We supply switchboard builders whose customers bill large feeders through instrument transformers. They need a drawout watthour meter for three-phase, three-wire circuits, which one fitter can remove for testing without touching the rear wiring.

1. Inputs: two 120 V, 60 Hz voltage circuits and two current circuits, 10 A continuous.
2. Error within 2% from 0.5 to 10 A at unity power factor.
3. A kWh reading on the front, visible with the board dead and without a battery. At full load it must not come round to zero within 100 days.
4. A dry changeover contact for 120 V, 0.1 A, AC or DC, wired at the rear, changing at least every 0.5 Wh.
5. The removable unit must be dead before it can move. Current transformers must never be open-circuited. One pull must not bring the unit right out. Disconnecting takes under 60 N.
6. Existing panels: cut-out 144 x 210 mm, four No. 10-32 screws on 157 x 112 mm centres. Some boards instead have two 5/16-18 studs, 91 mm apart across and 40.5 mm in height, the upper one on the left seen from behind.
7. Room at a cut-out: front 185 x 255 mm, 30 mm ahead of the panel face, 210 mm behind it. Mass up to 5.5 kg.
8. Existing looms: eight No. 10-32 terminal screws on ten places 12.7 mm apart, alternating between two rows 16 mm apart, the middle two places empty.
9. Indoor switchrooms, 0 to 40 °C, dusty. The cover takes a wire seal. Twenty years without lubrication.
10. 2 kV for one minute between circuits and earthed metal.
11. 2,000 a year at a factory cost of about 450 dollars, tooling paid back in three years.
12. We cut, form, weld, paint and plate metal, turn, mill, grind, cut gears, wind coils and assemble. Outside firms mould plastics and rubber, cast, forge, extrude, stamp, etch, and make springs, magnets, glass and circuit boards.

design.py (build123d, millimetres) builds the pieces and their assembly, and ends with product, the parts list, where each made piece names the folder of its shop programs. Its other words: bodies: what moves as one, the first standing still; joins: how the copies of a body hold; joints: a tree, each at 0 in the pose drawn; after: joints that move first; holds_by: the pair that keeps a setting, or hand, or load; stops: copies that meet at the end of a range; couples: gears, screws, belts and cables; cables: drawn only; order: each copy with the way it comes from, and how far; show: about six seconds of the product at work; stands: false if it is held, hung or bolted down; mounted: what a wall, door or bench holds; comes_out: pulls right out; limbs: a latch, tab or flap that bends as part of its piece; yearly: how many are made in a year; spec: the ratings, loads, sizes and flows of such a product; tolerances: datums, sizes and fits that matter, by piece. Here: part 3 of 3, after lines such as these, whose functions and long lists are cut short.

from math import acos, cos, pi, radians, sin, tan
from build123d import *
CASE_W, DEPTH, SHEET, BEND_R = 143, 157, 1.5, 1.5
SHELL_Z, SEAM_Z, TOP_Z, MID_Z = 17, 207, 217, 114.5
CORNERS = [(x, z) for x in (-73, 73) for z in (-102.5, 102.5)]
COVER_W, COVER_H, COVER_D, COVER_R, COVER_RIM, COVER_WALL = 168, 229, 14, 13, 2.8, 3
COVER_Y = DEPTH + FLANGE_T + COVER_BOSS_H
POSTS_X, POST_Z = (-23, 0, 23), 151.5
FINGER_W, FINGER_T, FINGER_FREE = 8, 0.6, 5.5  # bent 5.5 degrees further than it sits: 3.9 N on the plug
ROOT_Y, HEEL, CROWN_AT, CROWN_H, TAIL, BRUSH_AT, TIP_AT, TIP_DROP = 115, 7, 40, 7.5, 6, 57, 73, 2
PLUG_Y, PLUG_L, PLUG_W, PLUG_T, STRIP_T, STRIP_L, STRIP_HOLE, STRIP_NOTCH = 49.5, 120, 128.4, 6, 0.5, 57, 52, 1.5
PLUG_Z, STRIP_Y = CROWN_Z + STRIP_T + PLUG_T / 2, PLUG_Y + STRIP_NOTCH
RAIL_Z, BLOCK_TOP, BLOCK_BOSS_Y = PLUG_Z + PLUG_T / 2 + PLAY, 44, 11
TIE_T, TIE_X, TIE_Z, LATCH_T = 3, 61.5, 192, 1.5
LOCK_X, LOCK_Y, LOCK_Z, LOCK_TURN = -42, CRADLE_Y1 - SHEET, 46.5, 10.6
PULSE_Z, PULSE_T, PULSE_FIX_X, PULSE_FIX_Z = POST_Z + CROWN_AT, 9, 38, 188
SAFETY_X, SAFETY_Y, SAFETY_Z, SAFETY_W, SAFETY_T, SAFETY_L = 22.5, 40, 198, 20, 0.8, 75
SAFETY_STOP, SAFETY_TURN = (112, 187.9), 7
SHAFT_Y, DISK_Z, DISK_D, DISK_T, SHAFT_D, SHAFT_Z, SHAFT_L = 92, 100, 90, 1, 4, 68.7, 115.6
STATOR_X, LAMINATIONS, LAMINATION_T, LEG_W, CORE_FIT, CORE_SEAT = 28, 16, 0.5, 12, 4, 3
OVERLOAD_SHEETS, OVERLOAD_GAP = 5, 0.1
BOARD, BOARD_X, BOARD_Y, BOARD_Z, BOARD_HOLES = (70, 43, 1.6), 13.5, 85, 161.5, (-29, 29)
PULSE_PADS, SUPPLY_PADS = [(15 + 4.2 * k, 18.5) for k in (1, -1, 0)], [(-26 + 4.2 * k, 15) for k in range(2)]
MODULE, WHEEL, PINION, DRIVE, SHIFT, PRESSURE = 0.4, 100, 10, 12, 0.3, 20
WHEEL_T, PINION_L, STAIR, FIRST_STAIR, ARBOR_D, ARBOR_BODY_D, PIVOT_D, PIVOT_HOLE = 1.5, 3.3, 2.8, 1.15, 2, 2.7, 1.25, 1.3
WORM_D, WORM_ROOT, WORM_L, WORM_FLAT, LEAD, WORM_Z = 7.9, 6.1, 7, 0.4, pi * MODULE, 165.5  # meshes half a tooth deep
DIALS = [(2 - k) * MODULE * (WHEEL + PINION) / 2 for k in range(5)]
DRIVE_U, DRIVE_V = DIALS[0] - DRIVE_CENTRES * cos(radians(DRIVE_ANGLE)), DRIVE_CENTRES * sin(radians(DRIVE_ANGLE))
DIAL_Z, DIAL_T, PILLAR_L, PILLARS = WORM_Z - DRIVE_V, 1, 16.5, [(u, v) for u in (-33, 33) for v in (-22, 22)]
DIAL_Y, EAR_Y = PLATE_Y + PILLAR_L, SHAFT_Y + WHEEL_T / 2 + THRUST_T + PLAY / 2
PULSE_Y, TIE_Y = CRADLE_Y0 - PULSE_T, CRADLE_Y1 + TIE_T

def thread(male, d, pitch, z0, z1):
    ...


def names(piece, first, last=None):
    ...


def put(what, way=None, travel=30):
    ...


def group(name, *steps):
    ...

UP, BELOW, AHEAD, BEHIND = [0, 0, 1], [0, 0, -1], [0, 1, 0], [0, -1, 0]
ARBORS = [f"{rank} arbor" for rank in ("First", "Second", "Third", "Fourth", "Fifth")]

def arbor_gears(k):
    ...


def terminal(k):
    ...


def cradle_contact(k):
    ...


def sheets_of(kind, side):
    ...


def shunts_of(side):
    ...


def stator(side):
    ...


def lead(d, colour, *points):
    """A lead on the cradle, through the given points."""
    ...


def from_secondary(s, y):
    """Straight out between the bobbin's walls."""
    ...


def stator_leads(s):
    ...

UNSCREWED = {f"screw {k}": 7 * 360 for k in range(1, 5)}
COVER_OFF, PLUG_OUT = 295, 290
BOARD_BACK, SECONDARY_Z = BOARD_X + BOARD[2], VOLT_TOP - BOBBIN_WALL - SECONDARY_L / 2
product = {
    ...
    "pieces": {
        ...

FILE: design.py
        "Lamp winding": {"bought": "enamelled copper wire 0.125, 220 turns: transformer secondary 6 V 0.3 W", "material": "copper", "finish": "copper", "grams": 2},  # its 20 ohm hold a short to 2 W
        "Current winding": {"bought": "enamelled copper wire 1.8, 16 turns for 10 A", "material": "copper", "finish": "copper", "grams": 24},

        "Inner magnet": {"bought": "bonded samarium-cobalt ring magnet 7 x 4.1 x 5, 0.45 T", "material": "magnet", "finish": "dark grey paint", "grams": 0.7},  # lifts the rotor's 0.36 N, and 0.46 N at the end of its play
        "Outer magnet": {"bought": "bonded samarium-cobalt ring magnet 11.5 x 9 x 6, 0.45 T", "material": "magnet", "finish": "dark grey paint", "grams": 1.3},

        "Compensator": {"bought": "temperature compensator ring for meter magnets, 30% nickel-iron, 10.5 x 10.1 x 5", "material": "steel", "finish": "nickel", "grams": 0.3},  # shunts less flux as the magnets warm
        "Brake magnet": {"bought": "samarium-cobalt disc magnet 10 x 5, 1.05 T", "material": "magnet", "finish": "nickel", "grams": 3.3},
        "Lamp": {"bought": "panel LED indicator lamp 6 V AC 0.06 W, M8x0.75", "finish": "#e8a020 plastic", "grams": 3, "threads": [thread(True, 8, 0.75, 0, -16)]},
        **{name: {"bought": size} for name, size in {
            "Screw M3x6": "ISO7045 M3x6", "Screw M3x8": "ISO7045 M3x8", "Screw M3x12": "ISO7045 M3x12", "Lag clamp screw": "ISO7045 M3x16", "Strip screw": "ISO7045 M3x10",
            "Brush screw": "ISO7045 M3x8", "Brush washer": "DIN137 M3",
            "Post nut": "ISO4032 M5", "Strip nut": "ISO4032 M3", "Lag nut": "ISO4032 M3", "Lamp nut": "ISO4035 M8x0.75", "Set screw": "ISO4026 M3x6",
            "Light load adjuster": "ISO4026 M3x6", "Lag adjuster": "ISO4026 M3x6", "Balance adjuster": "ISO4026 M4x16",
            "Full load adjuster": "ISO4026 M4x20", "Lock nut": "ISO4035 M4", "Gap bolt": "ISO4017 M8x16", "Gap nut": "ISO4035 M8",
            "Clinch nut": "CLINCH M3", "Pillar": "STANDOFF M3x18", "Rivet": "RIVET 3x1.8", "Dowel": "ISO2338 3x8",
            "Wave washer": "DIN137 M4", "Spring washer": "DIN137 M3", "Thrust washer": "ISO7089 M2.5"}.items()},
    },
    "bodies": {
        "case": ["Shell-1"],
        "cover": ["Cover-1", "Gasket-1", "Glass-1"],
        **{f"screw {k}": [f"Cover screw-{k}"] for k in range(1, 5)},
        "plug": ["Plug-1", *names("Plug strip", 8), *names("Strip screw", 8), *names("Strip nut", 8)],
        "cradle": ["Cradle back-1", "Contact block-1", "Pulse block-1", "Tie bar-1", "Front bar-1", "Handle-1", "Safety latch-1", "Frame-1", "Outer magnet-1",
                   "Brake yoke-1", "Compensator-1", "Gap bolt-1", "Gap nut-1", "Full load adjuster-1", "Register plate-1", "Dial-1", "Pulse board-1",
                   "Nameplate-1", *names("Finger", 5, 15), *names("Tapping screw", 8, 11),
                   *[copy for piece, count in {
                       "Screw M3x6": 15, "Screw M3x8": 6, "Contact screw": 8, "Screw M3x12": 2, "Ring lug": 8, "Spring washer": 8, "Lead nut": 16, "Clinch nut": 5,
                       "Pulse screw": 3, "Core screw": 8, "Voltage lamination": 2 * LAMINATIONS, "Pole lamination": 2 * LAMINATIONS, "Current lamination": 2 * LAMINATIONS,
                       "Overload shunt": 2 * OVERLOAD_SHEETS, "Voltage bobbin": 2, "Current bobbin": 4, "Voltage winding": 2, "Lamp winding": 2, "Current winding": 4,
                       "Cradle side": 2, "Gap shim": 4, "Lag plate": 2, "Lag washer": 4, "Lag clamp screw": 4, "Lag nut": 4, "Light load adjuster": 4, "Lag adjuster": 4,
                       "Balance adjuster": 2, "Lock nut": 3, "Earth clip": 2, "Rivet": 4, "Dowel": 2, "Wave washer": 2, "Latch screw": 2,
                       "Guide": 2, "Set screw": 2, "Brake magnet": 2, "Pillar": 4, "Lamp": 2, "Lamp nut": 2}.items() for copy in names(piece, count)]],
        "latch": ["Latch-1"],
        "lower latch": ["Lower latch-1"],
        "rotor": ["Shaft-1", "Hub-1", "Disk-1", "Worm-1", "Inner magnet-1", "Vane-1", *names("Bushing", 2)],
        "worm wheel": ["Worm arbor-1", "Worm wheel-1", "Thrust washer-1", "Drive pinion-1"],  # the washer lies loose on the arbor
        **{f"dial {k}": [f"{rank}-1", f"Pointer-{k}", *arbor_gears(k)] for k, rank in enumerate(ARBORS, 1)},
    },
    "joins": [
        ["Flange-1", "Shell-1", "weld"],  # TIG stitches inside the opening
        *[[copy, "Shell-1", "weld"] for copy in ("Block bracket-1", *names("Cradle guide", 2))],  # spot welds
        *[[side, copy, "weld"] for side in names("Cradle side", 2) for copy in ("Cradle back-1", "Front bar-1")],
        ["Handle-1", "Front bar-1", "weld"],  # plug welds from behind
        *[[boss, "Shell-1", "weld"] for boss in names("Mounting boss", 2)],  # projection welds
        *[[boss, "Flange-1", "weld"] for boss in names("Cover boss", 4) + names("Panel nut", 4)],
        *[[f"Terminal stud-{k}", f"Link-{k}", "stake"] for k in range(1, 9)],
        *[["Terminal block-1", copy, "overmould"] for copy in names("Insert", 8)],
        *[[f"Finger-{k + 4}", f"Contact screw-{k}", "solder"] for k in range(1, 9)],
        *[[f"Clinch nut-{k}", sheet, "press"] for k, sheet in enumerate(names("Cradle side", 2) + ["Cradle back-1"] * 3, 1)],
        *[[dowel, "Frame-1", "press"] for dowel in names("Dowel", 2)], *[[pillar, "Register plate-1", "press"] for pillar in names("Pillar", 4)],
        ["Glass-1", "Cover-1", "glue"], ["Gasket-1", "Cover-1", "glue"],
        *[[f"{kind} winding-{k}", f"Voltage bobbin-{k}", "linked"] for kind in ("Voltage", "Lamp") for k in (1, 2)],
        *[[f"Current winding-{k}", f"Current bobbin-{k}", "linked"] for k in range(1, 5)],
        *[[f"Pole lamination-{k}", f"Voltage lamination-{k}", "glue"] for k in range(1, 2 * LAMINATIONS + 1)],  # each core is dipped in epoxy with its coils
        *[[f"Gap shim-{k + 1}", sheets_of("Pole", k // 2)[LAMINATIONS // 2], "glue"] for k in range(4)],
        *[[f"Voltage bobbin-{k + 1}", sheets_of("Pole", k)[0], "glue"] for k in (0, 1)],
        *[[f"Current bobbin-{k + 1}", sheets_of("Current", k // 2)[0], "glue"] for k in range(4)],
        *[[below, sheet, "glue"] for k in (0, 1) for below, sheet in zip([f"Current bobbin-{2 * k + 1}", *shunts_of(k)], shunts_of(k))],
        ["Hub-1", "Disk-1", "stake"],
        *[[copy, "Shaft-1", "press"] for copy in ("Hub-1", "Worm-1", *names("Bushing", 2))],  # the guides keep the bushings in
        ["Vane-1", "Worm-1", "glue"], ["Inner magnet-1", "Shaft-1", "glue"], ["Outer magnet-1", "Guide-2", "glue"],
        ["Brake magnet-1", "Brake yoke-1", "glue"], ["Brake magnet-2", "Gap bolt-1", "glue"], ["Compensator-1", "Brake magnet-1", "glue"],
        ["Worm wheel-1", "Worm arbor-1", "press"], ["Drive pinion-1", "Worm arbor-1", "press"],
        *[[copy, f"{rank}-1", "press"] for k, rank in enumerate(ARBORS, 1) for copy in arbor_gears(k)],
        *[[f"Pointer-{k}", f"{rank}-1", "glue"] for k, rank in enumerate(ARBORS, 1)],  # once the train stands at zero
    ],
    "joints": [
        {"name": "cover", "type": "slide", "on": "case", "moves": "cover", "at": [0, COVER_Y, MID_Z], "axis": AHEAD, "range": [0, COVER_OFF],
         "comes_out": True, "after": UNSCREWED},
        *[{"name": f"screw {k + 1}", "type": "screw", "on": "case", "moves": f"screw {k + 1}", "at": [x, COVER_Y, MID_Z + z], "axis": AHEAD,
           "pitch": 0.7, "range": [0, UNSCREWED["screw 1"]], "comes_out": True} for k, (x, z) in enumerate(CORNERS)],
        {"name": "plug", "type": "slide", "on": "case", "moves": "plug", "at": [0, PLUG_Y, PLUG_Z], "axis": AHEAD, "range": [0, PLUG_OUT],
         "comes_out": True, "after": {"cover": COVER_OFF}},
        # The safety latch need only be pressed from 60 mm on. With the plug in, the brushes seat the runners 0.3 higher, against the guides
        {"name": "cradle", "type": "slide", "on": "case", "moves": "cradle", "at": [0, SHAFT_Y, RAIL_Z], "axis": AHEAD, "range": [0, 155],
         "comes_out": True, "after": {"cover": COVER_OFF, "plug": PLUG_OUT, "latch": 90, "lower latch": LOCK_TURN, "safety latch": -SAFETY_TURN}},
        {"name": "latch", "type": "hinge", "on": "cradle", "moves": "latch", "at": [0, TIE_Y, TIE_Z], "axis": AHEAD, "holds_by": ["Wave washer-1", "Latch-1"]},
        {"name": "lower latch", "type": "hinge", "on": "cradle", "moves": "lower latch", "at": [LOCK_X, LOCK_Y, LOCK_Z], "axis": AHEAD, "range": [0, LOCK_TURN],
         "holds_by": ["Wave washer-2", "Lower latch-1"], "after": {"cover": COVER_OFF, "plug": PLUG_OUT}},
        {"name": "rotor", "type": "hinge", "on": "cradle", "moves": "rotor", "at": [0, SHAFT_Y, DISK_Z], "axis": UP},  # it floats on the magnets, with 0.3 of end play each way
        {"name": "worm wheel", "type": "hinge", "on": "cradle", "moves": "worm wheel", "at": [-DRIVE_U, SHAFT_Y, WORM_Z], "axis": AHEAD},
        *[{"name": f"dial {k + 1}", "type": "hinge", "on": "cradle", "moves": f"dial {k + 1}", "at": [-u, DIAL_Y, DIAL_Z], "axis": AHEAD} for k, u in enumerate(DIALS)],
    ],
    "limbs": [{"name": "safety latch", "of": "Safety latch-1", "box": [[-SAFETY_W, HEEL, -1], [SAFETY_W, SAFETY_L + 1, 10]],
               "at": [SAFETY_X, SAFETY_Y + HEEL, SAFETY_Z], "axis": [1, 0, 0], "range": [-SAFETY_TURN, 0]}],  # it bows along its length
    "stops": [{"joint": "cover", "at": 0, "between": ["Cover-1", "Cover boss-1"]},
              {"joint": "plug", "at": 0, "between": ["Plug-1", "Terminal block-1"]},
              {"joint": "cradle", "at": 0, "between": ["Contact block-1", "Terminal block-1"]},
              {"joint": "lower latch", "at": 0, "between": ["Lower latch-1", "Cradle guide-1"]},
              {"joint": "lower latch", "at": LOCK_TURN, "between": ["Lower latch-1", "Cradle side-1"]},
              {"joint": "safety latch", "at": -SAFETY_TURN, "between": ["safety latch", "Frame-1"]}],
    "couples": [{"follows": "worm wheel", "drive": "rotor", "ratio": 1 / WHEEL, "between": ["Worm wheel-1", "Worm-1"]},
                {"follows": "dial 1", "drive": "worm wheel", "ratio": -DRIVE / WHEEL, "between": ["Wheel-1", "Drive pinion-1"]},
                *[{"follows": f"dial {k + 1}", "drive": f"dial {k}", "ratio": -PINION / WHEEL, "between": [f"Wheel-{k + 1}", f"Dial pinion-{k}"]} for k in range(1, 5)]],
    "cables": [*stator_leads(-1), *stator_leads(1),  # each ends on its winding's face, where it is soldered to the wire's end under the tape
               *[lead(1.2, "white", *from_secondary(1, -2 - 2 * k), (48, SHAFT_Y - 4 * k, 156), (BOARD_BACK, BOARD_Y - u, BOARD_Z + v))
                 for k, (u, v) in enumerate(SUPPLY_PADS[::-1])],
               *[lead(1.2, colour, (BOARD_BACK, BOARD_Y - u, BOARD_Z + v), (34 + 2 * k, 52, 188), (36 + 2 * k, 32, 198.6),
                      (34 + 2 * k, 16 + 1.5 * k, 199), (x + 6, 16 + 1.5 * k, 199), (x, PULSE_Y - FINGER_T, PULSE_Z + 4))  # soldered to the fingers' tails
                 for k, (colour, x, (u, v)) in enumerate(zip(("black", "yellow", "red"), POSTS_X, PULSE_PADS))]],
    "order": [
        put("Shell-1"), put(names("Mounting boss", 2), BEHIND, 40), put(["Block bracket-1", *names("Cradle guide", 2)], UP, 170),
        group("flange", put("Flange-1"), put(names("Cover boss", 4) + names("Panel nut", 4), AHEAD)), put("@flange", AHEAD),
        group("block", put(names("Insert", 8)), put("Terminal block-1", BELOW), *[step for k in range(1, 9) for step in terminal(k)], put(names("Brush", 8), UP),
              put(names("Finger", 4), UP), put(names("Brush washer", 8), UP), put(names("Brush screw", 8), UP),
              put(names("Shorting bar", 2), UP), put(names("Tapping screw", 2), UP)),
        put("@block", BELOW, 60), put("Tapping screw-3", UP, 180),
        put(names("Insulator", 3), BEHIND), put(names("Insulator", 4, 6), AHEAD), put(names("Post washer", 3), BEHIND), put(names("Post washer", 4, 6), AHEAD),
        put(names("Pulse post", 3), BEHIND), put(names("Post nut", 3), AHEAD),
        put("Cap-1", UP), put("Cap screw-1", BEHIND), put(names("Tapping screw", 4, 7), AHEAD),
        put(names("Terminal screw", 8) + names("Post screw", 3), BEHIND),
        group("drawout unit",
              group("contacts", group("deck", put("Contact block-1"), *[step for k in range(1, 9) for step in cradle_contact(k)]), put("@deck"),
                    *[put(copies, UP) for copies in (names("Ring lug", 8), names("Spring washer", 8), names("Lead nut", 9, 16))]),
              group("cage", put("Cradle back-1"), put(names("Cradle side", 2), AHEAD), group("bar", put("Front bar-1"), put("Handle-1", AHEAD)), put("@bar", BELOW),
                    put(names("Clinch nut", 2), BEHIND, 10), put(names("Clinch nut", 3, 4), AHEAD), put("Clinch nut-5", BELOW, 10),
                    put(names("Earth clip", 2), BEHIND), put(names("Rivet", 4), AHEAD)),
              put("@contacts"), put("@cage", UP), put(names("Tapping screw", 8, 11), UP),
              group("movement", put("Frame-1"), put(names("Dowel", 2), AHEAD),
                    group("rotor", put("Hub-1"), put("Disk-1", BELOW), put("Shaft-1", UP, 40), put("Vane-1", UP, 50),
                          put("Worm-1", UP, 45), put("Inner magnet-1", UP), put("Bushing-1", BELOW), put("Bushing-2", UP)),
                    put("@rotor", [1, 0, 0], 80), group("suspension", put("Guide-2"), put("Outer magnet-1", BELOW)), put("@suspension", UP),
                    put("Guide-1", BELOW), put(names("Set screw", 2), [1, 0, 0]),
                    group("brake", put("Brake yoke-1"), group("gap bolt", put("Gap bolt-1"), put("Gap nut-1", UP)), put("@gap bolt", BELOW), put("Brake magnet-1", BEHIND),
                          {"put": ["Compensator-1"], "path": [[0, 0, -5.2], [0, -25, 0]]}, put("Brake magnet-2", BEHIND)),
                    put("@brake", [1, 0, 0], 60), put(names("Screw M3x8", 2), AHEAD), put("Full load adjuster-1", AHEAD), put("Lock nut-1", AHEAD),
                    put("Pulse board-1", [1, 0, 0], 50), put(names("Screw M3x6", 7, 8), [1, 0, 0]), *stator(0), *stator(1),
                    group("register", put("Register plate-1"), put(names("Pillar", 4), BEHIND), group("drive", put("Worm arbor-1"), put("Drive pinion-1", AHEAD)),
                          put("@drive", AHEAD, 50), put("Thrust washer-1", BEHIND), put("Worm wheel-1", BEHIND),
                          *[step for k, rank in enumerate(ARBORS, 1) for step in (group(f"wheel {k}", put(f"{rank}-1"), *[put(copy, AHEAD) for copy in arbor_gears(k)]), put(f"@wheel {k}", AHEAD))],
                          put("Dial-1", AHEAD), put(names("Screw M3x6", 4) + names("Pointer", 5), AHEAD)),
                    {"put": ["@register"], "path": [[0, 2.7, 0], [-12, 0, 0], [0, 0, 8], [0, 80, 0]]}, put(names("Screw M3x6", 5, 6), AHEAD),
                    group("nameplate", put("Nameplate-1"), put(names("Lamp", 2), AHEAD), put(names("Lamp nut", 2), BEHIND)),
                    put("@nameplate", AHEAD), put(names("Screw M3x6", 9, 10), AHEAD)),
              put("@movement", UP, 160), put(names("Screw M3x6", 11, 14), BEHIND), put(names("Screw M3x8", 5, 6), AHEAD),
              put("Pulse block-1", BEHIND), put(names("Screw M3x12", 2), BEHIND), put(names("Finger", 13, 15), BEHIND), put(names("Pulse screw", 3), BEHIND),
              put("Tie bar-1", AHEAD), put(names("Screw M3x8", 3, 4), AHEAD),
              put("Safety latch-1", UP), put("Screw M3x6-15", UP)),
        put("@drawout unit", AHEAD, 155),
        {"put": ["Latch-1"], "path": [[0, 0, -6], [0, 20, 0]]}, {"put": ["Lower latch-1"], "path": [[4, 0, 0], [0, 30, 0]]},
        put(names("Wave washer", 2), AHEAD), put(names("Latch screw", 2), AHEAD),
        group("plug", put("Plug-1"), put(names("Plug strip", 8), BEHIND, 65), put(names("Strip screw", 8), UP), put(names("Strip nut", 8), BELOW)),
        put("@plug", AHEAD, 120),
        group("cover", put("Cover-1"), put(["Glass-1", "Gasket-1"], BEHIND)), put("@cover", AHEAD), put(names("Cover screw", 4), AHEAD),
    ],
    "show": [{"light": True, "seconds": 0.3}, {"move": {"rotor": 1080}, "seconds": 1.5, "steady": True},
             {"move": UNSCREWED, "seconds": 0.7}, {"move": {"cover": COVER_OFF}, "seconds": 0.8},
             {"light": False, "seconds": 0.1}, {"move": {"plug": PLUG_OUT}, "seconds": 0.9},
             {"move": {"latch": 90, "lower latch": LOCK_TURN, "safety latch": -SAFETY_TURN}, "seconds": 0.5}, {"move": {"cradle": 140}, "seconds": 1.3}],
    "tolerances": {"Register plate": {"features": [{"at": [u, v, SHEET / 2], "position": 0.06} for u, v in [*[(u, 0) for u in DIALS], (DRIVE_U, DRIVE_V)]]},
                   "Dial": {"features": [{"at": [u, 0, DIAL_T / 2], "position": 0.06} for u in DIALS]},
                   "Wheel": {"features": [{"at": [0, 0, WHEEL_T / 2], "size": "H7", "position": 0.06}]}},
    "mounted": ["Flange-1"],
    "stands": False,
    "spec": {"size": [COVER_W, None, COVER_H], "grams": 4770, "volts": 120, "watts": 7, "mates": [["Mounting boss-1", "5/16-18"], ["Mounting boss-2", "5/16-18"]]},
}
